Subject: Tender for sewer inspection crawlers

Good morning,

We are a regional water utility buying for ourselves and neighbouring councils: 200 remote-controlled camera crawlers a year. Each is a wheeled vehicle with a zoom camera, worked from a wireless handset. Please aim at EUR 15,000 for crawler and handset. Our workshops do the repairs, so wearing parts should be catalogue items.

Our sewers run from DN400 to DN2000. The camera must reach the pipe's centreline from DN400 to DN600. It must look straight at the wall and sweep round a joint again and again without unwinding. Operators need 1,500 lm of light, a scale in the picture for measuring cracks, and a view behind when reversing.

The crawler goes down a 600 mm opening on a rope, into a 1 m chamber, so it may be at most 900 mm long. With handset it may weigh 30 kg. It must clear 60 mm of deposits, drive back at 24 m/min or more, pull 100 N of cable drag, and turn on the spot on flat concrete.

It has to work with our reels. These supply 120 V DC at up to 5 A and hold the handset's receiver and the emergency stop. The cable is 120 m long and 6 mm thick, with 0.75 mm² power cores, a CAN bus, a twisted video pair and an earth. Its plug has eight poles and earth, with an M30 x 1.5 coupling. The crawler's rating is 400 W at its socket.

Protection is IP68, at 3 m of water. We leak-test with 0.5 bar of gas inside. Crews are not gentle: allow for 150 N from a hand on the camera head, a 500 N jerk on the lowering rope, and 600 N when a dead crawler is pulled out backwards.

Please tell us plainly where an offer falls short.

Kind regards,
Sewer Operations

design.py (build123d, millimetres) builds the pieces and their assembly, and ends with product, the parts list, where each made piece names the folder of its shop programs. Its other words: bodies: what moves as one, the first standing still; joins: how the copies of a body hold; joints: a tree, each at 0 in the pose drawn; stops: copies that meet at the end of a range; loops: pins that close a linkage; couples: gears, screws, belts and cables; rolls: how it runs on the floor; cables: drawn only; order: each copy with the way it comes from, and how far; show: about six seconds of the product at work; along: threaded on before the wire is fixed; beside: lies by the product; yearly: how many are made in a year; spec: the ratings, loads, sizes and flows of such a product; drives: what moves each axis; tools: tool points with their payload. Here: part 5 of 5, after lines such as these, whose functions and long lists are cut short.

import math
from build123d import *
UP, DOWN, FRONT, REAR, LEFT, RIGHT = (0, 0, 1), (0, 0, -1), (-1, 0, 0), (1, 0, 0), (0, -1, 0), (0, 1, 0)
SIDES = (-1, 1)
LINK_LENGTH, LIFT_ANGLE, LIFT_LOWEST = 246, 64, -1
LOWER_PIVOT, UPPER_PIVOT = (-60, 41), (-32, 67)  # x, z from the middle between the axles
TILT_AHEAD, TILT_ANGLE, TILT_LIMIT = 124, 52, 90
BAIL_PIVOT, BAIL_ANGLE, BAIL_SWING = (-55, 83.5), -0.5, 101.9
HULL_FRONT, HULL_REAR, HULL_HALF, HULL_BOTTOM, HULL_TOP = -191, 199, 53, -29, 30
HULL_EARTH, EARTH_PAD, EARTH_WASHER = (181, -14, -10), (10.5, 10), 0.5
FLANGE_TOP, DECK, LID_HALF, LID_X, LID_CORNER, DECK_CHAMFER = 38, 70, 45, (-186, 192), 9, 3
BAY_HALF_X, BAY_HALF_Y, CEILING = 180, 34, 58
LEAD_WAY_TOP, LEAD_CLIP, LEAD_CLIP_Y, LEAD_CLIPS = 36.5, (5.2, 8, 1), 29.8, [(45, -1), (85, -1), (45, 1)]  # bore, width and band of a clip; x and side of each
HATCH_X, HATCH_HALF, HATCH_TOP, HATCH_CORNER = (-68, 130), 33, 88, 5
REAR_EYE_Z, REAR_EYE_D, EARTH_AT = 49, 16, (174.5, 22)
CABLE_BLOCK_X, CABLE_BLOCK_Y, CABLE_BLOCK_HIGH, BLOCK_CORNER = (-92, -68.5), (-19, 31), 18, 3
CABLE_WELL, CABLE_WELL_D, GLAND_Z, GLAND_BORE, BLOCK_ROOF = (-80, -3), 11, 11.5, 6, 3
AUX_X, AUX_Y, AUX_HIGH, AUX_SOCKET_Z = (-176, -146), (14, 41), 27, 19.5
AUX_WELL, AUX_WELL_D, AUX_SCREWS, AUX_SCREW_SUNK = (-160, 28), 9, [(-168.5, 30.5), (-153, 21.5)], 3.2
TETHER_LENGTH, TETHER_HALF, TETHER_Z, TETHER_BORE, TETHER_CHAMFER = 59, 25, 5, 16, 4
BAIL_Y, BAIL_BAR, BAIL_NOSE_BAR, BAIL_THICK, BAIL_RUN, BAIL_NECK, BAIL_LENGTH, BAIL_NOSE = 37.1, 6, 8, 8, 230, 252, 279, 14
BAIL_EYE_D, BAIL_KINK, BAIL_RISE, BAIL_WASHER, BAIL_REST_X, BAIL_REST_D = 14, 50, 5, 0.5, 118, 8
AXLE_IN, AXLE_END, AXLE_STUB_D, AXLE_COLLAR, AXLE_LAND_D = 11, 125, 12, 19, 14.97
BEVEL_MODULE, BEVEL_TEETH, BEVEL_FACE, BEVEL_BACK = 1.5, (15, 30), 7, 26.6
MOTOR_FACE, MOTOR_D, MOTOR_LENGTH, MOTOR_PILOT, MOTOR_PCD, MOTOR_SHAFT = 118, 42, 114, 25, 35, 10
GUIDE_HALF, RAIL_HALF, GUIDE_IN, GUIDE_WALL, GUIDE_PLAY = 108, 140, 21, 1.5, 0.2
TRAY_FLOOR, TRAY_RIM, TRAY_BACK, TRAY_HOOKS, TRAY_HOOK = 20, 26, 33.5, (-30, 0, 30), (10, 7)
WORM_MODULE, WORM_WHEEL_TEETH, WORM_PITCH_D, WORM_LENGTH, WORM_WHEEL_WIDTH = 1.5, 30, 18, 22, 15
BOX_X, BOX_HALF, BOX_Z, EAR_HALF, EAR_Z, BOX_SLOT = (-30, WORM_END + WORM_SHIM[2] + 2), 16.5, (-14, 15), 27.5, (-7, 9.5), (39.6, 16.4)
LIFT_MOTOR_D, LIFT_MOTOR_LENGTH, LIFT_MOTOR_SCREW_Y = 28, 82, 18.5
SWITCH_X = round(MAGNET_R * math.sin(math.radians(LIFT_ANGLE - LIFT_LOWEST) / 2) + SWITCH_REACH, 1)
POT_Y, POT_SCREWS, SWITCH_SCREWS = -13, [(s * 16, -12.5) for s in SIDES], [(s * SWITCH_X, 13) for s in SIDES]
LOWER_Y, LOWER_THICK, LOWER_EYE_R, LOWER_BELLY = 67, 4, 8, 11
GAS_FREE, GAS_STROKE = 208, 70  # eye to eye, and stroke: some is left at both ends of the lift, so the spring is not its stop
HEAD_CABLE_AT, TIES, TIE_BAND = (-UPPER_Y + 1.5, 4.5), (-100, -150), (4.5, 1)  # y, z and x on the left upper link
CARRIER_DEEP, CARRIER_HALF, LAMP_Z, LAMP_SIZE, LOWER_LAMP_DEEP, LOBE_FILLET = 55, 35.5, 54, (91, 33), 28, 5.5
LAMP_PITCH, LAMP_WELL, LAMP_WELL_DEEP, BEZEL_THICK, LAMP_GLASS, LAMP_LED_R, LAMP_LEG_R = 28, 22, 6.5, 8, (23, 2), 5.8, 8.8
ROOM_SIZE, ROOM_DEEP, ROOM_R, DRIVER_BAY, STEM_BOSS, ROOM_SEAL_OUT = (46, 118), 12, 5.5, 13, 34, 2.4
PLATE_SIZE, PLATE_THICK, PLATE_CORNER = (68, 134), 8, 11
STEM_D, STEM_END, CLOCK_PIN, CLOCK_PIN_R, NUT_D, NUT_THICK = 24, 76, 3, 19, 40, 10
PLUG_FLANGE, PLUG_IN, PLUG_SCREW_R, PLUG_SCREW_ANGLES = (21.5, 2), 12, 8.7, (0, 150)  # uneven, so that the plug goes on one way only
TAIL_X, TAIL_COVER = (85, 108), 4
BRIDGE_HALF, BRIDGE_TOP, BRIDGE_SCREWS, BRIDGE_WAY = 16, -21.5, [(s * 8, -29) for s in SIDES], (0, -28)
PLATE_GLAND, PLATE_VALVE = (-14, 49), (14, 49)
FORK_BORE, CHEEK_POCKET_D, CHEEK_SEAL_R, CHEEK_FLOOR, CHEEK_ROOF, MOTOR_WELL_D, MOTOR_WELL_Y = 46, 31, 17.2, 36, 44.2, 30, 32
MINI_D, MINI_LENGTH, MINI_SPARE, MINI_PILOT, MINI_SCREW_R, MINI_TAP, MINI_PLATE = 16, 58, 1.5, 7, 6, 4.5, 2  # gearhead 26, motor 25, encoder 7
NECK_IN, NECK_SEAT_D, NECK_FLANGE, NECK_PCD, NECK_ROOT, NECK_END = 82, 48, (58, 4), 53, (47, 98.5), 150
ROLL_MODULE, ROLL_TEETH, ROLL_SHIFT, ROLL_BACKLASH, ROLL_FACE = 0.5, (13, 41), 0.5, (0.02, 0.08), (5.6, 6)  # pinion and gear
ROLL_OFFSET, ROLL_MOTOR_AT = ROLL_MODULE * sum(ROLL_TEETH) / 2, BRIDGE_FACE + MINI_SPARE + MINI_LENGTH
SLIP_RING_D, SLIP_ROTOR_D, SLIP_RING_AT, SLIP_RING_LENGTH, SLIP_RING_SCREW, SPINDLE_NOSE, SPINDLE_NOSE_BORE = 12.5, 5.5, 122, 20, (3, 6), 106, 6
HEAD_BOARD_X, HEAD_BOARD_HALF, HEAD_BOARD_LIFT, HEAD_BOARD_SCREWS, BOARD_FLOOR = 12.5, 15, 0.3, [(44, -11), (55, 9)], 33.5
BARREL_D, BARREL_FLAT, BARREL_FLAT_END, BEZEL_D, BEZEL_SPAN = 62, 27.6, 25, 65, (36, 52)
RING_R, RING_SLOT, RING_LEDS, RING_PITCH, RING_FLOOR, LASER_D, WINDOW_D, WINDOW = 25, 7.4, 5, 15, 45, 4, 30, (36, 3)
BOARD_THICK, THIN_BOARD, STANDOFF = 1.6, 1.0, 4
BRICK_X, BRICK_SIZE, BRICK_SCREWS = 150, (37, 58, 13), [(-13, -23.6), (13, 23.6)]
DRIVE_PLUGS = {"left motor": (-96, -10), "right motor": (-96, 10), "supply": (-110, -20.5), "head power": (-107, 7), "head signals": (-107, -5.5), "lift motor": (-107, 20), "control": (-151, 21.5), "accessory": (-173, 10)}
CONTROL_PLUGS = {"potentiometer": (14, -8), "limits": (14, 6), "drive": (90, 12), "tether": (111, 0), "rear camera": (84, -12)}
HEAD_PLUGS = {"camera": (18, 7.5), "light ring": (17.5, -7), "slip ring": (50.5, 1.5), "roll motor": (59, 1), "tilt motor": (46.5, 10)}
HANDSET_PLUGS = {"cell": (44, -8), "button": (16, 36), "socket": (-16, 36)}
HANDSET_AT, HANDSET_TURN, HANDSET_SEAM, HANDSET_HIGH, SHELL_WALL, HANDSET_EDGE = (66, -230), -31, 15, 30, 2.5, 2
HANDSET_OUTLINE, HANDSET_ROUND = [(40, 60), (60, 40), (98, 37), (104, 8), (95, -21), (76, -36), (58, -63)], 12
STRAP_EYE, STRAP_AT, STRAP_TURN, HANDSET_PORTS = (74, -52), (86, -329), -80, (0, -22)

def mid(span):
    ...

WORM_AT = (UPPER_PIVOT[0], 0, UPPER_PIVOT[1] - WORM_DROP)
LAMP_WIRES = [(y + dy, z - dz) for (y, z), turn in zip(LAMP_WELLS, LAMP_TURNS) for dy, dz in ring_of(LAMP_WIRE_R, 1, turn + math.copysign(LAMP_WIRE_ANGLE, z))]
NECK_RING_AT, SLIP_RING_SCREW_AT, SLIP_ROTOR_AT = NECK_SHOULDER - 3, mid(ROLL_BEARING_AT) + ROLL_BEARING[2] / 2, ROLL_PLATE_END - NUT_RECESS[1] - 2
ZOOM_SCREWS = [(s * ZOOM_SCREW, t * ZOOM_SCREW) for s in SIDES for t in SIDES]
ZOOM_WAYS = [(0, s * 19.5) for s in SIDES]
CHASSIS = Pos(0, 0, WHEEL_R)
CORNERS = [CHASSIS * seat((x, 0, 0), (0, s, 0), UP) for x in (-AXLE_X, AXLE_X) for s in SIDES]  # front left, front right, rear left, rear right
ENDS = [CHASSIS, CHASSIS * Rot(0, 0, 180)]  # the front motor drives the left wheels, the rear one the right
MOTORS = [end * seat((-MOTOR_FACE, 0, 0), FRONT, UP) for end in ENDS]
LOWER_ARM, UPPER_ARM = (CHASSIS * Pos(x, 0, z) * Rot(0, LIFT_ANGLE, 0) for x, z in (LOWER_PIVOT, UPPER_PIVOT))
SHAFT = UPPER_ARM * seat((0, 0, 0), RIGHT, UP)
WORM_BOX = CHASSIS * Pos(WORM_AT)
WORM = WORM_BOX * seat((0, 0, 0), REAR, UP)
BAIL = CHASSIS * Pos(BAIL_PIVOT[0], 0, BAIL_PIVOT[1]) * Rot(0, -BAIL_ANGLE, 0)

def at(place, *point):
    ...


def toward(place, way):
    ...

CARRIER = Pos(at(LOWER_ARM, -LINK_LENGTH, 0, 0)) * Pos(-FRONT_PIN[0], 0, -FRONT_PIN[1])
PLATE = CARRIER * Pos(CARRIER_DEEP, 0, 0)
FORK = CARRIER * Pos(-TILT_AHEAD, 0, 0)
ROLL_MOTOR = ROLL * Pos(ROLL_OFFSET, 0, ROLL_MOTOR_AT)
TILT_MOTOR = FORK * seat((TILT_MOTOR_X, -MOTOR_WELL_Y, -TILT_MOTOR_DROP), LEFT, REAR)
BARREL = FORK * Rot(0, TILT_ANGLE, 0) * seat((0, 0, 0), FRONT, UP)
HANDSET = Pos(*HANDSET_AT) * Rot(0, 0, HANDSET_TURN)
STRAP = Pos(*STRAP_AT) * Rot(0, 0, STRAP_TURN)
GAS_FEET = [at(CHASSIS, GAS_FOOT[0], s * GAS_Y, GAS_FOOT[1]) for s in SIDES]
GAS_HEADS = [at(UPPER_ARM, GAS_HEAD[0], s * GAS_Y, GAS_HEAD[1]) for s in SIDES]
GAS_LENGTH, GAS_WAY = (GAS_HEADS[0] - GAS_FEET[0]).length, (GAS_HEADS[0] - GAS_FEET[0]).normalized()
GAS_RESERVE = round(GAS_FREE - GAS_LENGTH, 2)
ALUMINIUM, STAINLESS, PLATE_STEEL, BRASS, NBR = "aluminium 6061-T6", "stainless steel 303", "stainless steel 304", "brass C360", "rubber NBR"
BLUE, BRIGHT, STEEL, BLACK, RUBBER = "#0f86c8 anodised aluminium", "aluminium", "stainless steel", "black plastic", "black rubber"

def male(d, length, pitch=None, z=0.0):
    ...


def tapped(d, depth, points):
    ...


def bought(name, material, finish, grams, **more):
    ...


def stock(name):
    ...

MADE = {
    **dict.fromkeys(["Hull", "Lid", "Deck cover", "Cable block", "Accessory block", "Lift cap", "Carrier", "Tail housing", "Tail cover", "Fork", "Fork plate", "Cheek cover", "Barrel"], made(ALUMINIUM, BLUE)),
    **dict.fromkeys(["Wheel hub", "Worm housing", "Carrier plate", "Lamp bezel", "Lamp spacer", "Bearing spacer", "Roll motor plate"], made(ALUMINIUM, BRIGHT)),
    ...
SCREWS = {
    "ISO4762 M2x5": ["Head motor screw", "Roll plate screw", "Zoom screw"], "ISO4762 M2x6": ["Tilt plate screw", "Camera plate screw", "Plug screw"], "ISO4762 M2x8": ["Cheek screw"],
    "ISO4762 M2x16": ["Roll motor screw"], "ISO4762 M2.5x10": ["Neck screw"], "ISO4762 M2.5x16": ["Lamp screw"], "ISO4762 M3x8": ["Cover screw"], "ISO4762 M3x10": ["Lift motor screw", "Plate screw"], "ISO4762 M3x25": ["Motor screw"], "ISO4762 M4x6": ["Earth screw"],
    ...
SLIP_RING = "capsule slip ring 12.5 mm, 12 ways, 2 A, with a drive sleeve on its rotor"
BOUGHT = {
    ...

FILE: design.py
    "Rear camera": bought("sealed bullet camera M16 x 1 with LEDs, 12 V 1.5 W", ALUMINIUM, BLACK, 12, **male(REAR_EYE_D, 12, 1)),
    "Slip ring": bought(SLIP_RING, "PA6", BLACK, 6),
    "Slip ring rotor": bought(SLIP_RING, "PA6", BLACK, 2),
    "Zoom block": bought("10x zoom camera block, 1080p, 12 V 3 W", "PC", BLACK, 75, **tapped(2, 4, ZOOM_SCREWS)),
    "Front window": bought("sapphire window 36 x 3", "glass", "clear", 12),
    "Ring LED": bought("LED 4.8 mm, flangeless, white, 3 V 20 mA", "acrylic", "white plastic", 0.2),
    "Laser": bought("laser dot module 3.3 mm with 4 mm collar, 650 nm 1 mW, 3 V, sealed", BRASS, "brass", 1),
    "Handset cell": bought("lithium polymer cell 3.7 V 2000 mAh with protection and thermistor", "aluminium 1050-H14", BRIGHT, 38),
    "Joystick": bought("two-axis thumb joystick 10 k with boot", "PA6", BLACK, 12),
    "Knob": bought("potentiometer 10 k with knob", "PA6", BLACK, 7),
    "Direction pad": bought("four-way navigation switch with cap", "PA6", BLACK, 7),
    "Indicator": bought("LED 3 mm on a spacer, 2 V 5 mA", "acrylic", "#1a3f9c plastic", 0.3),
    "Power button": bought("latching push button 7 mm, 30 V 1 A", "PA6", BLACK, 3),
    "Charging socket": bought("DC socket 5.5 x 2.1, 5 V 1 A", "PA6", BLACK, 3),
    "Strap": bought("wrist strap with buckle", "webbing", BLACK, 18),
}
PIECES = {**{name: {"folder": name.lower().replace(" ", "_"), **words} for name, words in MADE.items()},
          **{name: stock(size) for size, names in SCREWS.items() for name in names}, **BOUGHT}


def some(name, *numbers):
    return [f"{name}-{k}" for k in numbers]


def every(name, count, group=1):
    """The copies of one group, where each group has count of them."""
    return some(name, *range((group - 1) * count + 1, group * count + 1))


def one(*names, k=1):
    return [f"{name}-{k}" for name in names]


def xyz(v):
    return [round(c, 3) for c in v]


def side_of(k):
    """Outward from the left (odd) or right (even) copy."""
    return Vector(LEFT if k % 2 else RIGHT)


WHEELS = ["front left wheel", "front right wheel", "rear left wheel", "rear right wheel"]
HANDS, BEVEL_OF = ("left", "right"), {1: 1, 4: 2}
CLUTCH = ["Clutch washer", "Clutch lining", "Nut lining", "Nut washer", "Clutch nut"]
BODIES = {
    "frame": ["Hull-1"],
    **{name: one("Axle", "Sprocket key", "Sprocket", "Sprocket screw", "Wheel key", "Wheel spacer", "Wheel hub", "Tyre", "Wheel screw", k=k) + every("Axle bearing inner", 2, k) + every("Hub dowel", 3, k) + every("Hub screw", 3, k)
       + (one("Bevel gear", "Bevel screw", k=BEVEL_OF[k]) if k in BEVEL_OF else []) for k, name in enumerate(WHEELS, 1)},
    **{hand + " motor": one("Drive motor shaft", "Bevel pinion", "Pinion key", "Pinion washer", k=k) + every("Pinion bearing inner", 2, k) for k, hand in enumerate(HANDS, 1)},
    "bail": ["Bail-1"] + every("Bail arm", 2),
    "worm": one("Worm", "Lift motor shaft") + every("Worm bearing inner", 2),
    "upper links": one("Lift shaft", "Worm wheel", "Worm wheel hub", "Worm wheel key", "Worm wheel screw", "Limit magnet", "Potentiometer rotor") + [c for name in ("Link key", "Upper link", "Clamp screw", "Upper bush", "Thrust sleeve", "Cable tie") for c in every(name, 2)] + some("Gas spring screw", 3, 4),
    **{hand + " lower link": [f"Lower link-{k}"] + every("Lower bush", 2, k) for k, hand in enumerate(HANDS, 1)},
    **{hand + " spring rod": [f"Gas spring rod-{k}"] for k, hand in enumerate(HANDS, 1)},
    **{hand + " spring tube": [f"Gas spring-{k}"] for k, hand in enumerate(HANDS, 1)},
    "carrier": one("Carrier", "Carrier foot", "Plate seal", "Boss ring", "Carrier plate", "Carrier valve", "Tail housing", "Bridge ring", "Head socket", "Socket nut", "Tail seal", "Tail cover", "Nut ring", "Head nut", "Roll spindle", "Clocking pin",
                   "Head plug", "Plug ring", "Slip ring", "Slip ring screw", "Roll seal", "Support washer", "Roll gear", *CLUTCH) + ["Cable seal-2"] + some("Pin clip", 3, 4, 5, 6)
    + [c for name, count in (("Front pin", 2), ("Rear pin", 2), ("Lamp board", 6), ("Lamp lens", 6), ("Lamp glass", 6), ("Lamp seal", 2), ("Lamp bezel", 2), ("Lamp screw", 4), ("Lamp driver", 2), ("Plate screw", 8),
                             ("Lamp spacer", 6), ("Lamp gasket", 6), ("Plug screw", 2), ("Bridge screw", 2), ("Tail screw", 7), ("Roll bearing inner", 2), ("Roll clutch spring", 2)) for c in every(name, count)],
    "fork": one("Fork", "Neck", "Neck ring", "Bearing spacer", "Neck circlip", "Slip ring rotor", "Rotor grommet", "Roll motor plate", "Pinion bush", "Roll motor", "Fork plate", "Fork plate ring", "Head valve", "Tilt motor plate", "Tilt motor", "Tilt belt", "Head board")
    + [c for name, count in (("Roll bearing outer", 2), ("Roll motor screw", 2), ("Head motor screw", 2), ("Roll plate screw", 3), ("Neck screw", 4), ("Fork plate screw", 4), ("Tilt plate screw", 2), ("Head board washer", 2), ("Head board screw", 2),
                             ("Cheek seal", 2), ("Cheek cover", 2), ("Cheek screw", 8), ("Tilt bearing outer", 2), ("Seal sleeve", 2)) for c in every(name, count)],
    "roll motor": one("Roll motor shaft", "Roll pinion"),
    "tilt motor": one("Tilt motor shaft", "Motor pulley"),
    "camera": one("Barrel", "Drive trunnion", "Wire trunnion", "Tilt pulley", "Tilt clutch washer", "Tilt clutch spring", "Trunnion circlip", "Tilt magnet",
                  "Zoom block", "Camera plate", "Cable bush", "Head desiccant", "Bezel ring", "Bezel", "Window gasket", "Front window", "Window ring", "Ring board") + one(*CLUTCH, k=2)
    + [c for name, count in (("Trunnion seal", 2), ("Tilt bearing inner", 2), ("Zoom screw", 4), ("Camera plate screw", 2), ("Bezel screw", 2), ("Ring window", 4), ("Ring LED", 20), ("Laser", 2)) for c in every(name, count)],
}


def join(how, copies, others):
    others = [others] * len(copies) if isinstance(others, str) else others
    return [[a, b, how] for a, b in zip(copies, others)]


def twice(copies):
    return [c for c in copies for _ in range(2)]


# Bearings, seals and bushes are drawn at their nominal sizes: shafts are k5, and seals and bushes are sold oversize for H7 seats.
JOINS = [
    *join("press", every("Axle bearing inner", 8), twice(every("Axle", 4))),
    *join("press", every("Axle seal", 8), twice(every("Axle cartridge", 4))),
    *join("overmould", every("Tyre", 4), every("Wheel hub", 4)),
    *join("press", every("Hub dowel", 12), [c for c in every("Wheel spacer", 4) for _ in range(3)]),
    *join("press", one("Tow pin", "Clocking pin", "Potentiometer rotor", "Cable bush", "Well bush"), one("Tether block", "Roll spindle", "Lift shaft", "Camera plate", "Lid")),
    *join("press", every("Worm bearing inner", 2), "Worm-1"),
    *join("press", one("Worm wheel hub"), "Worm wheel-1"),  # with retaining compound
    *join("press", every("Pinion bearing inner", 4) + every("Pinion bearing outer", 4), twice(every("Bevel pinion", 2) + every("Motor bracket", 2))),
    *join("press", every("Lift bush", 2) + every("Lift seal", 4), every("Lift cap", 2) + twice(every("Lift cap", 2))),
    *join("tie", every("Cable tie", 2), "Upper link-1"),
    *join("press", every("Upper bush", 2) + every("Lower bush", 4), every("Upper link", 2) + twice(every("Lower link", 2))),
    *join("snap", every("Pin clip", 6), every("Base pin", 2) + every("Front pin", 2) + every("Rear pin", 2)),
    *join("snap", every("Cartridge circlip", 4) + one("Trunnion circlip", "Neck circlip"), every("Axle cartridge", 4) + one("Wire trunnion", "Neck")),
    *join("press", every("Roll bearing inner", 2), "Roll spindle-1"),
    *join("press", every("Seal sleeve", 2), "Fork-1"),  # pressed wet with sealant, as the tow pin is with retaining compound
    *join("press", one("Pinion bush", "Rotor grommet", "Slip ring rotor"), one("Roll motor plate", "Roll motor plate", "Rotor grommet")),
    *join("weld", every("Bail arm", 2), "Bail-1"),  # TIG butt welds, bevelled and ground flush, with a bar through both eyes
    *join("glue", one("Roll pinion", "Motor pulley"), one("Roll motor shaft", "Tilt motor shaft")),
    *join("glue", one("Limit magnet", "Tilt magnet", "Desiccant", "Thermal pad", "Head desiccant", "Handset cell"), one("Worm wheel", "Barrel", "Lid", "Lid", "Zoom block", "Handset base")),
    *join("glue", every("Lamp board", 6) + every("Lamp driver", 2), "Carrier-1"),
    *join("glue", every("Lamp lens", 6), every("Lamp board", 6)),
    *join("glue", every("Ring window", 4) + every("Laser", 2) + one("Ring board"), "Bezel-1"),
    *join("solder", every("Ring LED", 20), "Ring board-1"),
    *join("solder", every("Joystick", 2) + every("Knob", 2) + every("Direction pad", 2) + every("Indicator", 4), "Handset board-1"),
    *join("glue", one("Power button", "Charging socket"), "Handset base-1"),
]


def hinge(name, parent, child, point, axis, **more):
    return {"name": name, "type": "hinge", "on": parent, "moves": child, "at": xyz(point), "axis": xyz(axis), **more}


LIFT_RANGE = [LIFT_LOWEST - LIFT_ANGLE, 0]
JOINTS = [
    *(hinge(name, "frame", name, corner.position, RIGHT) for name, corner in zip(WHEELS, CORNERS)),
    *(hinge(hand + " motor", "frame", hand + " motor", motor.position, REAR) for hand, motor in zip(HANDS, MOTORS)),
    hinge("bail", "frame", "bail", BAIL.position, LEFT, range=[0, BAIL_SWING], holds_by="hand"),
    hinge("lift", "frame", "upper links", UPPER_ARM.position, RIGHT, range=LIFT_RANGE),  # the potentiometer ends the travel, and the Hall switches back it up at both ends
    hinge("worm", "frame", "worm", WORM.position, REAR),
    hinge("carrier", "upper links", "carrier", at(UPPER_ARM, -LINK_LENGTH, 0, 0), RIGHT),
    *(hinge(hand + " lower link", "frame", hand + " lower link", at(LOWER_ARM, 0, s * LOWER_Y, 0), RIGHT) for hand, s in zip(HANDS, SIDES)),
    *(hinge(hand + " spring foot", "frame", hand + " spring rod", foot, RIGHT) for hand, foot in zip(HANDS, GAS_FEET)),
    *({**hinge(hand + " spring", hand + " spring rod", hand + " spring tube", head, GAS_WAY, range=[GAS_RESERVE - GAS_STROKE, GAS_RESERVE]), "type": "slide"} for hand, head in zip(HANDS, GAS_HEADS)),
    hinge("head roll", "carrier", "fork", FORK.position, REAR),
    hinge("roll motor", "fork", "roll motor", ROLL_MOTOR.position, REAR),
    hinge("tilt", "fork", "camera", FORK.position, RIGHT, range=[-TILT_LIMIT - TILT_ANGLE, TILT_LIMIT - TILT_ANGLE]),  # a Hall sensor on the head board homes it, looking ahead
    hinge("tilt motor", "fork", "tilt motor", TILT_MOTOR.position, RIGHT),
]
LOOPS = [
    *({"between": [hand + " lower link", "carrier"], "at": xyz(at(LOWER_ARM, -LINK_LENGTH, s * LOWER_Y, 0)), "axis": list(RIGHT)} for hand, s in zip(HANDS, SIDES)),
    *({"between": [hand + " spring tube", "upper links"], "at": xyz(head), "axis": list(RIGHT)} for hand, head in zip(HANDS, GAS_HEADS)),
]
BEVEL_RATIO = BEVEL_TEETH[1] / BEVEL_TEETH[0]
COUPLES = [
    {"follows": "left motor", "drive": WHEELS[0], "ratio": BEVEL_RATIO, "between": one("Bevel pinion", "Bevel gear", k=1)},
    {"follows": "right motor", "drive": WHEELS[3], "ratio": BEVEL_RATIO, "between": one("Bevel pinion", "Bevel gear", k=2)},
    {"follows": WHEELS[2], "drive": WHEELS[0], "between": some("Sprocket", 3, 1), "belt": "Chain-1"},
    {"follows": WHEELS[1], "drive": WHEELS[3], "between": some("Sprocket", 2, 4), "belt": "Chain-2"},
    {"follows": "worm", "drive": "lift", "ratio": WORM_WHEEL_TEETH, "between": one("Worm", "Worm wheel")},
    {"follows": "roll motor", "drive": "head roll", "ratio": ROLL_TEETH[1] / ROLL_TEETH[0], "between": one("Roll pinion", "Roll gear")},
    {"follows": "tilt motor", "drive": "tilt", "between": one("Motor pulley", "Tilt pulley"), "belt": "Tilt belt-1"},
]
# Peak torques are those at the bridges' current limits. The gas springs take a further 4 N m off the lowered lift.
DRIVES = [
    *({"joint": WHEELS[k - 1], "by": one("Drive motor", "Drive motor shaft", k=m), "rated": 10, "peak": 16, "speed": 306} for k, m in BEVEL_OF.items()),
    {"joint": "lift", "by": one("Lift motor", "Lift motor shaft"), "rated": 16, "peak": 30, "speed": 5},
    {"joint": "head roll", "by": one("Roll motor", "Roll motor shaft"), "rated": 1, "peak": 1.5, "speed": 30},
    {"joint": "tilt", "by": one("Tilt motor", "Tilt motor shaft"), "rated": 0.6, "peak": 1, "speed": 30},
]


def cable(d, *runs, finish=RUBBER):
    """runs: (body, place, [(point, direction), ...])."""
    return {"d": d, "finish": finish, "through": [[body, xyz(at(place, *p)), xyz(toward(place, way).normalized())] for body, place, points in runs for p, way in points]}


def plug(plugs, name, z):
    return (*plugs[name], z)


def head_plug(name):
    return (HEAD_PLUGS[name][0], HEAD_PLUG_Y, HEAD_PLUGS[name][1])

# Supply: 120 V DC, 5 A at the reel, isolated from the mains. The tether's 120 m of 0.75 mm2 (5.6 ohm) carry 2.5 A at rated load, and 4.2 A with 97 V left at the peak.
#   Its earth core meets the socket's shell, a stud of its own in the hull and from there one in the lid, each on a bare seat with a serrated washer.
#   The stop button on the reel cuts that supply, and with it every drive.
#   24 V, 20 A from the converter, fused at 20 A on the drive board; 10.1 A at rated load and 15.4 A with every bridge at its limit:
#   wheel bridges (2 x 4 A, limited to 6.5 A; cooled by the lid through a thermal pad), lift bridge (0.3 A, limited to 0.5 A), lamp drivers (1 A), 12 V converter (0.9 A).
#   12 V, 1.5 A from the drive board: control board, rear camera, head board, zoom block, accessory socket.  3.3 V is made on the control and head boards.
#   Each lead that leaves the hull has a fuse of its own on the drive board: lamps 1.5 A and head 1.5 A, each on two contacts, and the accessory socket 0.5 A.
# Wheel motors and their encoders: one six-core lead each to the drive board, which hands the counts to the control board.  The bridges brake by short circuit.
#   Only these two, the tether's leads and the earth run from hull to lid; each has a coil that lets the lid rise 80 mm, to be plugged. The motors' leads lie in the chain guides' trays, the others in the gear guard's.
#   The 24 V lead, the lift motor's and the link between the boards stay on the lid, in its lead ways and clips.  Every lead to the control board has a loop that lets its cover rise 80 mm.
# Lift motor: two cores to the drive board.  Potentiometer and limit switches: to the control board, which also reads tilt and pressure and talks CAN to the tether.
# CAN: both nodes run on crystals; the bus is terminated at its two ends, in the reel and on the head board.
# Video: each camera has a return of its own; the control board switches one of the two pairs to a line driver, which feeds a twisted pair of the tether.
# Head cable (24 V, lamp dimming, 12 V, CAN, video pair): deck block, left upper link, carrier plate, lamp drivers, head socket, slip ring, head board.
# Head board: roll and tilt motors (0.25 A each, limited to 0.38 A) with their encoders; a gravity sensor that homes the roll and a Hall sensor that homes the tilt;
#   the head's pressure sensor; zoom block, light ring and lasers through the hollow trunnion, pin to pin.  Every plug is keyed, and only those of like motors are alike; one that is wider than a hole on its lead's way has its contacts pushed in after threading.
# The handset has its own 3.7 V cell and radio.  The drives also stop when the bus is silent for half a second.
PLUG_Z, CONTROL_PLUG_Z, SOCKET_X = CEILING - STANDOFF - BOARD_THICK - 10, HATCH_TOP - STANDOFF - BOARD_THICK - 6, HULL_REAR + TETHER_LENGTH - 10
CONVERTER_Z, GLAND, CAP_X = CEILING - BRICK_SIZE[2], (CABLE_BLOCK_X[0], CABLE_WELL[1], DECK + GLAND_Z), MOTOR_FACE - MOTOR_LENGTH + 6
ROOM_X, HEAD_PLUG_Y = CARRIER_DEEP - ROOM_DEEP / 2, BOARD_FLOOR + HEAD_BOARD_LIFT + THIN_BOARD + 6.3
TRAY_AT, SUPPLY_WAY, LIFT_WAY, LINK_WAY = (GUIDE_IN + GUIDE_WALL + 2.1, TRAY_FLOOR + 2.2), (-31.7, 32.7), (-29, 35.1), (30.9, 33.4)  # y and z
RED, GREY = "red plastic", "grey plastic"
EARTH_LUG = (HULL_EARTH[0], HULL_EARTH[1] + 12, HULL_EARTH[2] + 2)
POLES = ((-0.65, RED), (0.65, BLACK))
LAMP_CORES = (*POLES, (1.95, GREY))  # 24 V, ground and dimming


def clipped(clip_at, way):
    """Both ends of a lead's run through a clip."""
    (x, side), (bore, width, band) = clip_at, LEAD_CLIP
    return [((x + k * way[0] * width / 2, side * LEAD_CLIP_Y, CEILING - bore / 2 - band), way) for k in SIDES]


def hatch_loop(x, y, name):
    """A sensor lead's loop over the lift motor, from x back to its plug on the control board."""
    plug_x, plug_y = CONTROL_PLUGS[name]
    return [((x - 6, y, 55), REAR), ((x, y, 61), UP), ((x - 6, y, 67), FRONT), ((plug_x + 9, plug_y, 67), FRONT), ((plug_x, plug_y, CONTROL_PLUG_Z), UP)]


CABLES = [
    cable(4, ("frame", CHASSIS, [((SOCKET_X, -2.5, TETHER_Z), FRONT), ((190, -2.5, TETHER_Z), FRONT), ((177, -10, 25), (-0.3, -0.4, 1)), ((161, -20, 31), (-1, -0.2, -0.2)), ((144, -3, 29), RIGHT), ((156, 10, 29), REAR), ((168, -1, 31), (0, -1, 0.2)),
                                 ((BRICK_X + 14, -14, CONVERTER_Z), UP)]), finish=RED),
    cable(2, ("frame", CHASSIS, [((SOCKET_X, 0, TETHER_Z - 4), FRONT), ((188, 0, TETHER_Z - 4), FRONT), ((182, 3, -4), (-0.3, 0, -1)), (EARTH_LUG, LEFT)]), finish="green plastic"),
    cable(2, ("frame", CHASSIS, [(EARTH_LUG, RIGHT), ((177, 3, -3), (-0.4, 0, 1)), ((174.5, 3, 26), (-0.1, 0.1, 1)), ((158, 19, 36), FRONT), ((140, 19, 36), FRONT), ((132, 11, 36), LEFT), ((140, 3.5, 36), REAR), ((164, 3.5, 37), REAR),
                                 ((174, 3, 47), UP), ((EARTH_AT[0], EARTH_AT[1] - 12, CEILING - 2), RIGHT)]), finish="green plastic"),
    cable(2.5, ("frame", CHASSIS, [((BAY_HALF_X, 0, REAR_EYE_Z), FRONT), ((172, -3, 44), (-1, -0.3, -0.8)), ((160, -5, 41), FRONT), ((124, -5, 41), FRONT), ((98, -8, 49), (-1, -0.2, 0.3)), ((62, -12, 52), FRONT), ((54, -12, 60), UP),
                                   ((62, -12, 68), REAR), ((76, -12, 68), REAR), (plug(CONTROL_PLUGS, "rear camera", CONTROL_PLUG_Z), UP)]), finish=GREY),
    cable(2.5, ("frame", CHASSIS, [((SOCKET_X, 2.5, TETHER_Z), FRONT), ((190, 2.5, TETHER_Z), FRONT), ((178, 1, 19), UP), ((160, -1, 39), FRONT), ((126, 0, 39), FRONT), ((98, 0, 49), (-1, 0, 0.3)), ((74, 0, 52), FRONT), ((66, 0, 60), UP),
                                   ((74, 0, 68), REAR), ((103, 0, 68), REAR), (plug(CONTROL_PLUGS, "tether", CONTROL_PLUG_Z), UP)]), finish=GREY),
    cable(4, ("frame", CHASSIS, [((BRICK_X - 14, -11, CONVERTER_Z), (-1, 0, -1)), ((118, -14, 39), (-1, -0.4, 0.15)), *clipped(LEAD_CLIPS[1], FRONT), *clipped(LEAD_CLIPS[0], FRONT),
                                 ((4, *SUPPLY_WAY), FRONT), ((-92, *SUPPLY_WAY), FRONT), ((-105, -26.5, 33.5), (-1, 0.8, 0.4)), (plug(DRIVE_PLUGS, "supply", PLUG_Z), (-0.2, 0.3, 1))]), finish=RED),
    *(cable(4, ("frame", CHASSIS, [((s * CAP_X, s * 12.5, 15), (1, s * 0.6, 0.8)), ((28, s * 18, 22), REAR), ((44, s * 18, 23), REAR), ((56, s * 19, 35), UP), ((44, s * 22, 46), FRONT), ((22, s * TRAY_AT[0], 31), (-1, 0, -1)),
                                   *(((x, s * TRAY_AT[0], TRAY_AT[1]), FRONT) for x in (4, -76)), ((-89, s * TRAY_AT[0], 35), UP), ((-77, s * 18, 47), (1, -s * 0.25, 0)), ((-65, s * 15, 36), DOWN), ((-78, s * 12, 24), FRONT),
                                   (plug(DRIVE_PLUGS, hand + " motor", PLUG_Z), UP)])) for hand, s in zip(HANDS, SIDES)),
    cable(2.5, ("frame", CHASSIS, [((WORM_AT[0] + BOX_X[1] + LIFT_MOTOR_LENGTH - 4, -12.5, WORM_AT[2]), LEFT), ((59, -28, LIFT_WAY[1]), FRONT), ((12, -28, LIFT_WAY[1]), FRONT), ((-3, *LIFT_WAY), FRONT), ((-90, *LIFT_WAY), FRONT),
                                   ((-101, -19, 33), (-0.1, 1, -0.3)), ((-102, 4, 28), RIGHT), (plug(DRIVE_PLUGS, "lift motor", PLUG_Z), UP)])),
    cable(LEAD_CLIP[0], ("frame", CHASSIS, [(plug(DRIVE_PLUGS, "control", PLUG_Z), (0.7, -0.7, -0.7)), ((-132, 14, 35), REAR), ((-114, 23, 34), (1, 0.9, 0)), ((-96, *LINK_WAY), REAR), ((0, *LINK_WAY), REAR), *clipped(LEAD_CLIPS[2], REAR),
                                            ((74, 28, 42), (1, -0.1, -1)), ((98, 22, 29), (1, -0.35, 0)), ((114, 15, 44), (0, -0.2, 1)), ((101, 12, 60), (-1, 0, 0.5)), (plug(CONTROL_PLUGS, "drive", CONTROL_PLUG_Z - 4), (-0.3, 0, 1))]), finish=GREY),
    cable(2.5, ("frame", CHASSIS, [((AUX_X[1] - 6, AUX_WELL[1], DECK + AUX_SOCKET_Z), FRONT), ((AUX_WELL[0], 29, 78), DOWN), ((AUX_WELL[0], 30, 44), DOWN), ((-167, 25, 35), (-1, -1, 0)),
                                   (plug(DRIVE_PLUGS, "accessory", PLUG_Z + 3), UP)]), finish=GREY),
    cable(1.5, ("frame", CHASSIS, [((UPPER_PIVOT[0] + 12, POT_Y, UPPER_PIVOT[1]), REAR), ((14, POT_Y, 55), REAR), *hatch_loop(48, POT_Y, "potentiometer")]), finish=GREY),
    cable(1.5, ("frame", WORM_BOX, [((s * (SWITCH_X - 4), 10, BOX_Z[1] + 2), REAR) for s in SIDES]), finish=GREY),
    cable(1.5, ("frame", WORM_BOX, [((SWITCH_X + 4, 10, BOX_Z[1] + 2), REAR)]), ("frame", CHASSIS, hatch_loop(54, 10, "limits")), finish=GREY),
    *(cable(2.5, ("frame", CHASSIS, [(plug(DRIVE_PLUGS, name, PLUG_Z + 3), DOWN), ((-93, GLAND[1] + y, 32), REAR), ((CABLE_WELL[0], GLAND[1] + y, 45), UP), ((CABLE_WELL[0] + 1, GLAND[1] + y, 70), UP),
                                     ((GLAND[0] + 5, GLAND[1] + y, GLAND[2]), FRONT)]), finish=GREY) for name, y in (("head power", 1.3), ("head signals", -1.3))),
    cable(GLAND_BORE, ("frame", CHASSIS, [((GLAND[0] + 5, *GLAND[1:]), FRONT), ((GLAND[0] - 5, *GLAND[1:]), FRONT), ((-112, -22, 92), (0, -1, 0.7))]),
          ("upper links", UPPER_ARM, [((x, *HEAD_CABLE_AT), FRONT) for x in (TIES[0] + 4, mid(TIES), TIES[1] - 4)]),
          ("carrier", PLATE, [((34, -44, 26), (0.2, 0.5, 1)), ((26, -22, 47), (-1, 0.9, 0.4)), ((12, *PLATE_GLAND), FRONT), ((PLATE_THICK - 4, *PLATE_GLAND), FRONT)])),
    cable(3.5, ("carrier", CARRIER, [((CARRIER_DEEP + 4, *PLATE_GLAND), FRONT), ((ROOM_X, -12, 36), (0, 0.6, -1)), ((ROOM_X, 8, 23), (0, 1, -0.5)), ((ROOM_X, 20, 0), DOWN), ((ROOM_X - 2, 9, -23), (0, -1, -0.7)),
                                     ((CARRIER_DEEP + 2, *BRIDGE_WAY), REAR), ((TAIL_X[0] + 6, *BRIDGE_WAY), REAR), ((104, 0, -15), UP), ((TAIL_X[0] + 9, 0, -3), FRONT)]), finish=GREY),
    *(cable(1.1, ("carrier", CARRIER * Pos(0, pole, 0), [((CARRIER_DEEP + 4, *PLATE_GLAND), FRONT), *run]), finish=colour) for pole, colour in LAMP_CORES
      for run in ([((37, -8, LAMP_Z), FRONT)], [((ROOM_X - 2, -19, 36), DOWN), ((ROOM_X - 1, -20, 0), DOWN), ((ROOM_X, -19, -36), DOWN), ((37, -8, -LAMP_Z), FRONT)])),
    *(cable(1.1, ("carrier", CARRIER * Pos(0, 0, pole), [((27, y, math.copysign(LAMP_Z, z)), FRONT) if abs(y) < 10 else ((32, math.copysign(11.3, y), math.copysign(LAMP_Z, z)), (0, y, 0)),
                                                         ((16, y, z), FRONT), ((LAMP_WELL_DEEP - BOARD_THICK, y, z), FRONT)]), finish=colour) for y, z in LAMP_WIRES for pole, colour in POLES),
    cable(4, ("carrier", FORK, [((TILT_AHEAD + STEM_END - PLUG_IN, 0, 0), FRONT), ((SLIP_RING_AT + SLIP_RING_LENGTH, 0, 0), FRONT)]), finish=GREY),
    cable(2.2, ("fork", FORK, [((SLIP_ROTOR_AT, 0, 0), FRONT), ((NECK_IN, 0, 0), FRONT), ((64, 3, -8), (-1, 0.5, -0.6)), ((55.5, 15, -11), RIGHT), ((55, 34, -10.5), RIGHT), ((52.5, HEAD_PLUG_Y + 1.5, -4), (-0.3, 0, 1)),
                               (head_plug("slip ring"), (-0.3, -0.6, 1))]), finish=GREY),
    cable(1.5, ("fork", FORK, [((ROLL_MOTOR_AT - MINI_LENGTH + 3.5, MINI_D / 2 - 1.5, ROLL_OFFSET), RIGHT), ((50, 12.5, 11), (1, 0, -0.4)), ((59, 13, 1), (0.1, 0.2, -1)), ((57.5, 20, -7.5), RIGHT), ((57.5, 36, -7.5), RIGHT),
                               ((58, HEAD_PLUG_Y + 1, -3), (0.2, 0, 1)), (head_plug("roll motor"), (0, -0.5, 1))])),
    cable(1.5, ("fork", FORK, [((53.5, MINI_LENGTH - MOTOR_WELL_Y, -6.3), RIGHT), ((54.5, 36, -6), RIGHT), ((55, HEAD_PLUG_Y + 1, 0), UP), ((51, HEAD_PLUG_Y + 1.5, 7), (-0.7, 0, 1)), (head_plug("tilt motor"), (-1, -0.6, 0.5))])),
    *(cable(1.8, ("fork", FORK, [(head_plug(name), (-1, 1, 0)), ((12, HEAD_PLUG_Y + 1.7, 5 * s), (-1, 0, -0.3 * s)), ((6, HEAD_PLUG_Y + 1.5, 2 * s), (-1, 0, -0.2 * s)), ((0, CHEEK_FLOOR, s), LEFT)]),
            ("camera", FORK, [((0, 15, s), LEFT)]), finish=GREY) for name, s in (("camera", 1), ("light ring", -1))),
    cable(1.5, ("camera", BARREL, [((0, 15, 20), RIGHT), ((*ZOOM_WAYS[1], 26), UP), ((*ZOOM_WAYS[1], RING_FLOOR - THIN_BOARD), UP)]), finish=RED),
    *(cable(1.1, ("frame", HANDSET * Pos(0, pole, 0), [((31, -8, 6), REAR), (plug(HANDSET_PLUGS, "cell", HANDSET_SEAM), UP)]), finish=colour) for pole, colour in POLES),
    *(cable(1.1, ("frame", HANDSET * Pos(pole, 0, 0), [((x, HANDSET_OUTLINE[0][1] - 14, 8.5), LEFT), (plug(HANDSET_PLUGS, name, HANDSET_SEAM), UP)]), finish=colour)
      for x, name in zip(HANDSET_PORTS, ("button", "socket")) for pole, colour in POLES),
    cable(1.5, ("frame", HANDSET, [((*STRAP_EYE, 1), UP), ((STRAP_EYE[0] + 5, STRAP_EYE[1] - 3, 7), (1, -0.6, -0.2))]), ("frame", STRAP, [((0, 0, 1.5), LEFT)])),
]


def put(copies, way=None, travel=60, **more):
    copies = [copies] if isinstance(copies, str) else copies
    return {"put": copies, **({"from": xyz(way), "travel": travel} if way else {}), **more}


def group(name, *steps):
    return {"group": name, "steps": list(steps)}


def rings(name, k):
    return one(name + " bearing inner", name + " bearing outer", k=k)


def axle_steps(k):
    out = side_of(k)
    return [
        group(f"axle unit {k}",
              put(f"Axle cartridge-{k}"),
              group(f"axle {k}", put(f"Axle-{k}"), put(rings("Axle", 2 * k - 1), -out, 40), put(rings("Axle", 2 * k), out, 80), put(f"Sprocket key-{k}", DOWN, 30)),
              put(f"@axle {k}", -out, 95), put(f"Cartridge circlip-{k}", -out, 30),
              put(f"Axle seal-{2 * k - 1}", out, 65), put(f"Axle seal-{2 * k}", out, 60), put(f"Cartridge ring-{k}", -out, 40),
              put(f"Sprocket-{k}", -out, 30), put(f"Sprocket screw-{k}", UP, 30)),
        put(f"@axle unit {k}", out, 50), put(every("Cartridge screw", 4, k), out, 80),
    ]


def motor_steps(k):
    ahead = toward(ENDS[k - 1], FRONT)
    return [
        put(f"Bevel gear-{k}", path=[xyz(side_of(k) * (AXLE_IN - BEVEL_BACK - 0.4)), [0, 0, 70]]), put(f"Bevel screw-{k}", UP, 40),
        group(f"motor {k}", put(f"Motor bracket-{k}"),
              group(f"pinion {k}", put(f"Bevel pinion-{k}"), put(rings("Pinion", 2 * k - 1), -ahead, 20), put(f"Pinion washer-{k}", -ahead, 12), put(rings("Pinion", 2 * k), -ahead, 10)), put(f"@pinion {k}", ahead, 20),
              group(f"gear motor {k}", put(one("Drive motor", "Drive motor shaft", k=k)), put(f"Pinion key-{k}", DOWN, 25)), put(f"@gear motor {k}", -ahead, 30), put(every("Motor screw", 4, k), ahead, 30),
              put(every("Tensioner screw", 2, k), UP, 30), put(every("Chain tensioner", 2, k), DOWN, 45)),
        put(f"@motor {k}", path=[xyz(ahead * -6.5), [0, 0, 70]]), put(every("Bracket screw", 4, k), UP), put(every("Tensioner nut", 2, k), UP, 25),
    ]


def wheel_steps(k):
    out = side_of(k)
    return [
        put(f"Wheel key-{k}", DOWN, 40),
        group(f"wheel {k}", put(f"Wheel hub-{k}"), put(f"Tyre-{k}", in_place="poured"),  # vulcanised onto the hub in its mould
              group(f"spacer {k}", put(f"Wheel spacer-{k}"), put(every("Hub dowel", 3, k), out, 20)),
              put(f"@spacer {k}", -out, 30), put(every("Hub screw", 3, k), out, 35)),
        put(f"@wheel {k}", out, 70), put(f"Wheel screw-{k}", out, 35),
    ]


def cap_steps(k):
    out = side_of(k)
    return [
        group(f"lift cap {k}", put(f"Lift cap-{k}"), put(f"Lift bush-{k}", out, 25), put(f"Lift seal-{2 * k - 1}", out, 15), put(f"Lift seal-{2 * k}", out, 10), put(f"Lift cap ring-{k}", -out, 10)),
        put(f"@lift cap {k}", out, 50), put(every("Lift cap screw", 4, k), out, 45), put(f"Thrust sleeve-{k}", out, 20),
        put(f"Link key-{k}", toward(SHAFT, FRONT), 30),
    ]


def link_steps(k):
    out = side_of(k)
    return [
        group(f"upper link {k}", put(f"Upper link-{k}"), put(f"Upper bush-{k}", -out, 15),
              put(one("Gas spring", "Gas spring rod", k=k), -out, 20), put(f"Gas spring screw-{k + 2}", -out, 30)),
        put(f"@upper link {k}", out, 40), put(f"Clamp screw-{k}", toward(SHAFT, LEFT), 25), put(f"Gas spring screw-{k}", out, 40),
        group(f"lower link {k}", put(f"Lower link-{k}"), put(every("Lower bush", 2, k), -out, 10)),
        put(f"@lower link {k}", out, 20), put(f"Pin clip-{k}", DOWN, 12),
    ]


def cheek_steps(k):
    out = side_of(k)
    return [put(f"Cheek seal-{k}", out, 15), put(f"Cheek cover-{k}", out, 15), put(every("Cheek screw", 4, k), out, 15)]


def clutch_steps(k, wheel, way, travel):
    stack = one(*CLUTCH, k=k)
    return [put(copy, way, travel) for copy in (*stack[:2], wheel, *stack[2:])]


def trunnion_steps(k, name):
    out = side_of(k)
    return [group(f"trunnion {k}", put(name), put(f"Trunnion seal-{k}", -out, 12)), put(f"@trunnion {k}", out, 30),
            put(rings("Tilt", k), out, 15)]


GAZE = toward(BARREL, UP)
ORDER = [
    put("Hull-1"), put(every("Chain guide", 2), UP),
    *(step for k in range(1, 5) for step in axle_steps(k)),
    put(every("Chain", 2), in_place="wound"),  # closed with a connecting link
    *motor_steps(1), *motor_steps(2),
    put("Earth washer-2", UP), put("Earth lug-2", UP), put("Earth screw-2", UP),
    group("tether block", put("Tether block-1"), put("Tow pin-1", LEFT), put("Tether block ring-1", FRONT, 10), put("Tether liner-1", REAR, 75), put("Tether socket-1", REAR, 20)),
    put("@tether block", REAR, 50), put(every("Tether block screw", 4), REAR, 70), put("Tether cap-1", REAR, 25),
    put("Gear guard-1", UP),  # the tether's leads and the earth are held up against the rear wall, and its duct goes over them
    put("Hull seal-1", UP, 15),
    group("lid", put("Lid-1"),
          group("worm drive", put("Worm housing-1"), group("worm", put("Worm-1"), put(rings("Worm", 1), FRONT, 10), put(rings("Worm", 2), REAR, 10)), put("@worm", REAR), put("Worm shim-1", REAR, 15),
                put(one("Lift motor", "Lift motor shaft"), REAR, 15), put(every("Lift motor screw", 2), REAR, 15),
                put(every("Limit switch", 2), UP, 10), put(one("Lift potentiometer", "Potentiometer rotor"), UP, 20), put(every("Sensor screw", 4), UP, 30)),
          put(every("Lead clip", 3), DOWN, 35), put(every("Clip screw", 3), DOWN, 40),  # the lid's own leads are laid in their ways now, and the worm housing shuts them in
          put("@worm drive", DOWN), put(every("Worm housing screw", 4), DOWN, 30),
          group("worm wheel", put("Worm wheel-1"), put("Worm wheel hub-1", RIGHT, 30), put("Limit magnet-1", RIGHT, 15)), put("@worm wheel", UP, 50),
          group("lift shaft", put("Lift shaft-1"), put("Worm wheel key-1", toward(SHAFT, FRONT), 15)), put("@lift shaft", RIGHT, 125), put("Worm wheel screw-1", UP, 40), *cap_steps(1), *cap_steps(2),
          put("Power converter-1", DOWN, 30), put(every("Converter screw", 2), DOWN, 40), put("Desiccant-1", DOWN, 30),
          put("Rear camera-1", REAR, 20), put("Earth washer-1", DOWN, 30), put("Earth lug-1", DOWN, 30), put("Earth screw-1", DOWN, 30),
          put("Well bush-1", DOWN, 50), put(["Accessory ring-1", "Cable block ring-1"], UP, 20),
          group("accessory block", put("Accessory block-1"), put("Accessory socket-1", REAR, 15)), put("@accessory block", UP, 30), put(every("Accessory screw", 2), DOWN, 50),
          group("cable block", put("Cable block-1"), put("Cable seal-1", FRONT, 15)), put("@cable block", UP, 30), put(every("Cable block screw", 3), UP, 30), put("Hull valve-1", UP, 30),
          put(every("Board spacer", 4), DOWN, 30), put("Thermal pad-1", DOWN, 30), put("Drive board-1", DOWN, 30), put(every("Drive board screw", 4), DOWN, 40),
          put(every("Base pin", 2)[:1], LEFT, 40), put(every("Base pin", 2)[1:], RIGHT, 40)),
    put("@lid", UP), put(every("Lid screw", 8), UP),
    put("Cover seal-1", UP, 15),
    group("deck cover", put("Deck cover-1"), put(every("Board spacer", 4, 2), DOWN, 10), put("Control board-1", DOWN, 10), put(every("Control board screw", 4), DOWN, 15)),
    put("@deck cover", UP, 30), put(every("Cover screw", 8), UP, 20),
    put("Bail rest-1", LEFT, 30), put("Bail rest-2", RIGHT, 30), put("Bail washer-1", LEFT, 30), put("Bail washer-2", RIGHT, 30),
    group("bail", put("Bail-1"), put(every("Bail arm", 2), FRONT, 20)), put("@bail", UP, 30), put("Bail screw-1", LEFT, 40), put("Bail screw-2", RIGHT, 40),
    put("Gas foot washer-1", LEFT, 30), put("Gas foot washer-2", RIGHT, 30),
    *link_steps(1),
    group("carrier", put("Carrier-1"),
          *(step for k in range(1, 7) for step in (group(f"cluster {k}", put(f"Lamp board-{k}"), put(f"Lamp lens-{k}", FRONT, 10)), put(f"@cluster {k}", FRONT, 15))),
          put(every("Lamp seal", 2), FRONT, 10),
          *(step for k in (1, 2) for step in (group(f"lamp {k}", put(f"Lamp bezel-{k}"), put(every("Lamp gasket", 3, k), REAR, 12), put(every("Lamp glass", 3, k), REAR, 12), put(every("Lamp spacer", 3, k), REAR, 12)), put(f"@lamp {k}", FRONT, 15))),
          put(every("Lamp screw", 4), REAR), put(every("Lamp driver", 2), REAR, 30), put(["Plate seal-1", "Boss ring-1"], REAR, 10),
          group("tail", put("Tail housing-1"), put("Head socket-1", FRONT, 35), put("Socket nut-1", REAR, 25), put("Head nut-1", FRONT, 30), put("Bridge ring-1", FRONT, 10),
                group("plate", put("Carrier plate-1"), put("Nut ring-1", REAR, 10), put("Cable seal-2", REAR, 15), put("Carrier valve-1", REAR, 15)), put("@plate", FRONT, 10), put(every("Bridge screw", 2), FRONT, 20)),
          put("@tail", REAR, 15), put(every("Plate screw", 8), REAR, 20),
          put("Tail seal-1", REAR, 10), put("Tail cover-1", REAR, 15), put(every("Tail screw", 7), REAR, 15),
          put("Carrier foot-1", DOWN, 10), put(one("Front pin", "Rear pin", k=1), LEFT, 20), put(one("Front pin", "Rear pin", k=2), RIGHT, 20)),
    put("@carrier", RIGHT, 170), *link_steps(2), put(some("Pin clip", 3, 4, 5, 6), DOWN, 12), put(every("Cable tie", 2), in_place="tied"),
    # The motors' leads are threaded while the fork's front is open, and the camera's while the barrel's is.
    group("head", put("Fork-1"), put("Seal sleeve-1", LEFT, 15), put("Seal sleeve-2", RIGHT, 15), put("Head valve-1", UP, 10),
          group("roll unit", put("Roll spindle-1"), put("Clocking pin-1", REAR, 55), put(["Slip ring-1", "Slip ring rotor-1"], REAR, 100), put("Slip ring screw-1", UP, 15),
                group("plug", put("Head plug-1"), put("Plug ring-1", FRONT, 10)), put("@plug", REAR, 15), put(every("Plug screw", 2), REAR, 20), put("Roll seal-1", FRONT, 45),
                group("neck", put("Neck-1"), put(rings("Roll", 2), FRONT, 65), put("Bearing spacer-1", FRONT, 60), put(rings("Roll", 1), FRONT, 50), put("Neck circlip-1", FRONT, 45), put("Neck ring-1", FRONT, 10)),
                put("@neck", FRONT, 50), *(put(copy, FRONT, 45) for copy in ("Support washer-1", *every("Roll clutch spring", 2))), *clutch_steps(1, "Roll gear-1", FRONT, 45),
                group("roll motor", put("Roll motor plate-1"), put("Pinion bush-1", REAR, 15), put("Rotor grommet-1", REAR, 10), put(one("Roll motor", "Roll motor shaft"), FRONT, 30),
                      put(every("Roll motor screw", 2), REAR, 20), put("Roll pinion-1", REAR, 15)),
                put("@roll motor", FRONT, 40), put(every("Roll plate screw", 3), FRONT, 50)),
          put("@roll unit", REAR, 60), put(every("Neck screw", 4), REAR, 20),
          group("tilt motor", put("Tilt motor plate-1"), put(one("Tilt motor", "Tilt motor shaft"), RIGHT, 15), put(every("Head motor screw", 2), LEFT, 15), put("Motor pulley-1", LEFT, 10)),
          put("@tilt motor", LEFT, 70), put(every("Tilt plate screw", 2), LEFT, 15),
          put("Fork plate ring-1", FRONT, 10), put("Fork plate-1", FRONT, 60), put(every("Fork plate screw", 4), FRONT, 15),
          group("barrel", put("Barrel-1"), put("Tilt magnet-1", RIGHT, 10)), put("@barrel", FRONT, 70), *trunnion_steps(1, "Drive trunnion-1"), *trunnion_steps(2, "Wire trunnion-1"), put("Trunnion circlip-1", RIGHT, 10),
          *(put(copy, LEFT, 12) for copy in one("Tilt clutch washer", "Tilt clutch spring")), *clutch_steps(2, "Tilt pulley-1", LEFT, 12), put("Tilt belt-1", in_place="wound"),  # an endless belt, slipped over the pulleys
          group("zoom", put("Zoom block-1"), put("Camera plate-1", GAZE, 15), put("Cable bush-1", GAZE, 15), put("Head desiccant-1", toward(BARREL, REAR), 15), put(every("Zoom screw", 4), GAZE, 15)),
          put("@zoom", GAZE, 65), put(every("Camera plate screw", 2), GAZE, 20), put("Bezel ring-1", GAZE, 15),
          group("bezel", put("Bezel-1"), *(put(copy, -GAZE, 18) for copy in one("Window gasket", "Front window", "Window ring")), put(every("Ring window", 4), GAZE, 10), put(every("Laser", 2), GAZE, 15),
                group("ring", put("Ring board-1"), put(every("Ring LED", 20), GAZE, 10)), put("@ring", -GAZE, 20)),
          put("@bezel", GAZE, 15), put("Bezel screw-1", LEFT, 10), put("Bezel screw-2", RIGHT, 10),
          put(every("Head board washer", 2), RIGHT, 10), put("Head board-1", RIGHT, 10), put(every("Head board screw", 2), RIGHT, 10), *cheek_steps(1), *cheek_steps(2)),
    put("@head", FRONT, 95),
    *(step for k in range(1, 5) for step in wheel_steps(k)),
    group("handset", put("Handset base-1"), put("Handset cell-1", UP, 20), put(one("Power button", "Charging socket"), toward(HANDSET, RIGHT), 20),
          group("panel", put("Handset board-1"), put(every("Joystick", 2) + every("Knob", 2) + every("Direction pad", 2) + every("Indicator", 4), UP, 10)),
          put("@panel", UP, 10), put("Handset top-1", UP, 45), put(every("Handset screw", 6), DOWN, 25)),
    put("@handset", LEFT), put("Strap-1", UP, 10),
]

product = {
    "name": "Pipe inspection crawler",
    "yearly": 200,
    "pieces": PIECES,
    "bodies": BODIES,
    "joins": JOINS,
    "joints": JOINTS,
    "stops": [{"joint": "bail", "at": 0, "between": one("Bail arm", "Bail rest")}, {"joint": "bail", "at": BAIL_SWING, "between": one("Bail", "Carrier plate")}],
    "loops": LOOPS,
    "couples": COUPLES,
    "drives": DRIVES,
    "tools": [{"on": "Front window-1", "at": xyz(at(BARREL, 0, 0, BEZEL_SPAN[1])), "payload_kg": 0.3}],
    "rolls": {"along": list(FRONT), "wheels": [[name, f"Tyre-{k}"] for k, name in enumerate(WHEELS, 1)]},
    "cables": CABLES,
    "order": ORDER,
    "beside": one("Handset base", "Strap"),
    "show": [
        {"move": {"lift": LIFT_RANGE[0] + 6, "tilt": -TILT_ANGLE}, "seconds": 1.5},  # 5 degrees, the lowest at which the control lets the wheels turn
        {"light": True, "seconds": 0.3},
        {"move": {"roll": 400}, "seconds": 1.5, "steady": True},
        {"move": {"lift": -15, "tilt": TILT_LIMIT - TILT_ANGLE - 10}, "seconds": 1.2},
        {"move": {"head roll": 360}, "seconds": 2},
    ],
    "spec": {
        "grams": 25600,
        "volts": 120, "watts": 400, "ip": 68,
        "loads": [
            {"on": "Fork-1", "newtons": 150, "way": list(DOWN)},  # a hand on the head
            {"on": "Tow pin-1", "newtons": 600, "way": list(REAR)},  # a dead crawler pulled out
            {"on": "Bail-1", "newtons": 500, "way": xyz(toward(BAIL, REAR)), "at": xyz(at(BAIL, BAIL_LENGTH, 0, BAIL_RISE))},  # lowered nose first, with a jerk
            {"joint": "lift", "newton_metres": 30},
            {"joint": WHEELS[0], "newton_metres": 16},
            {"in": "Hull-1", "bar": 0.5},
        ],
    },
}
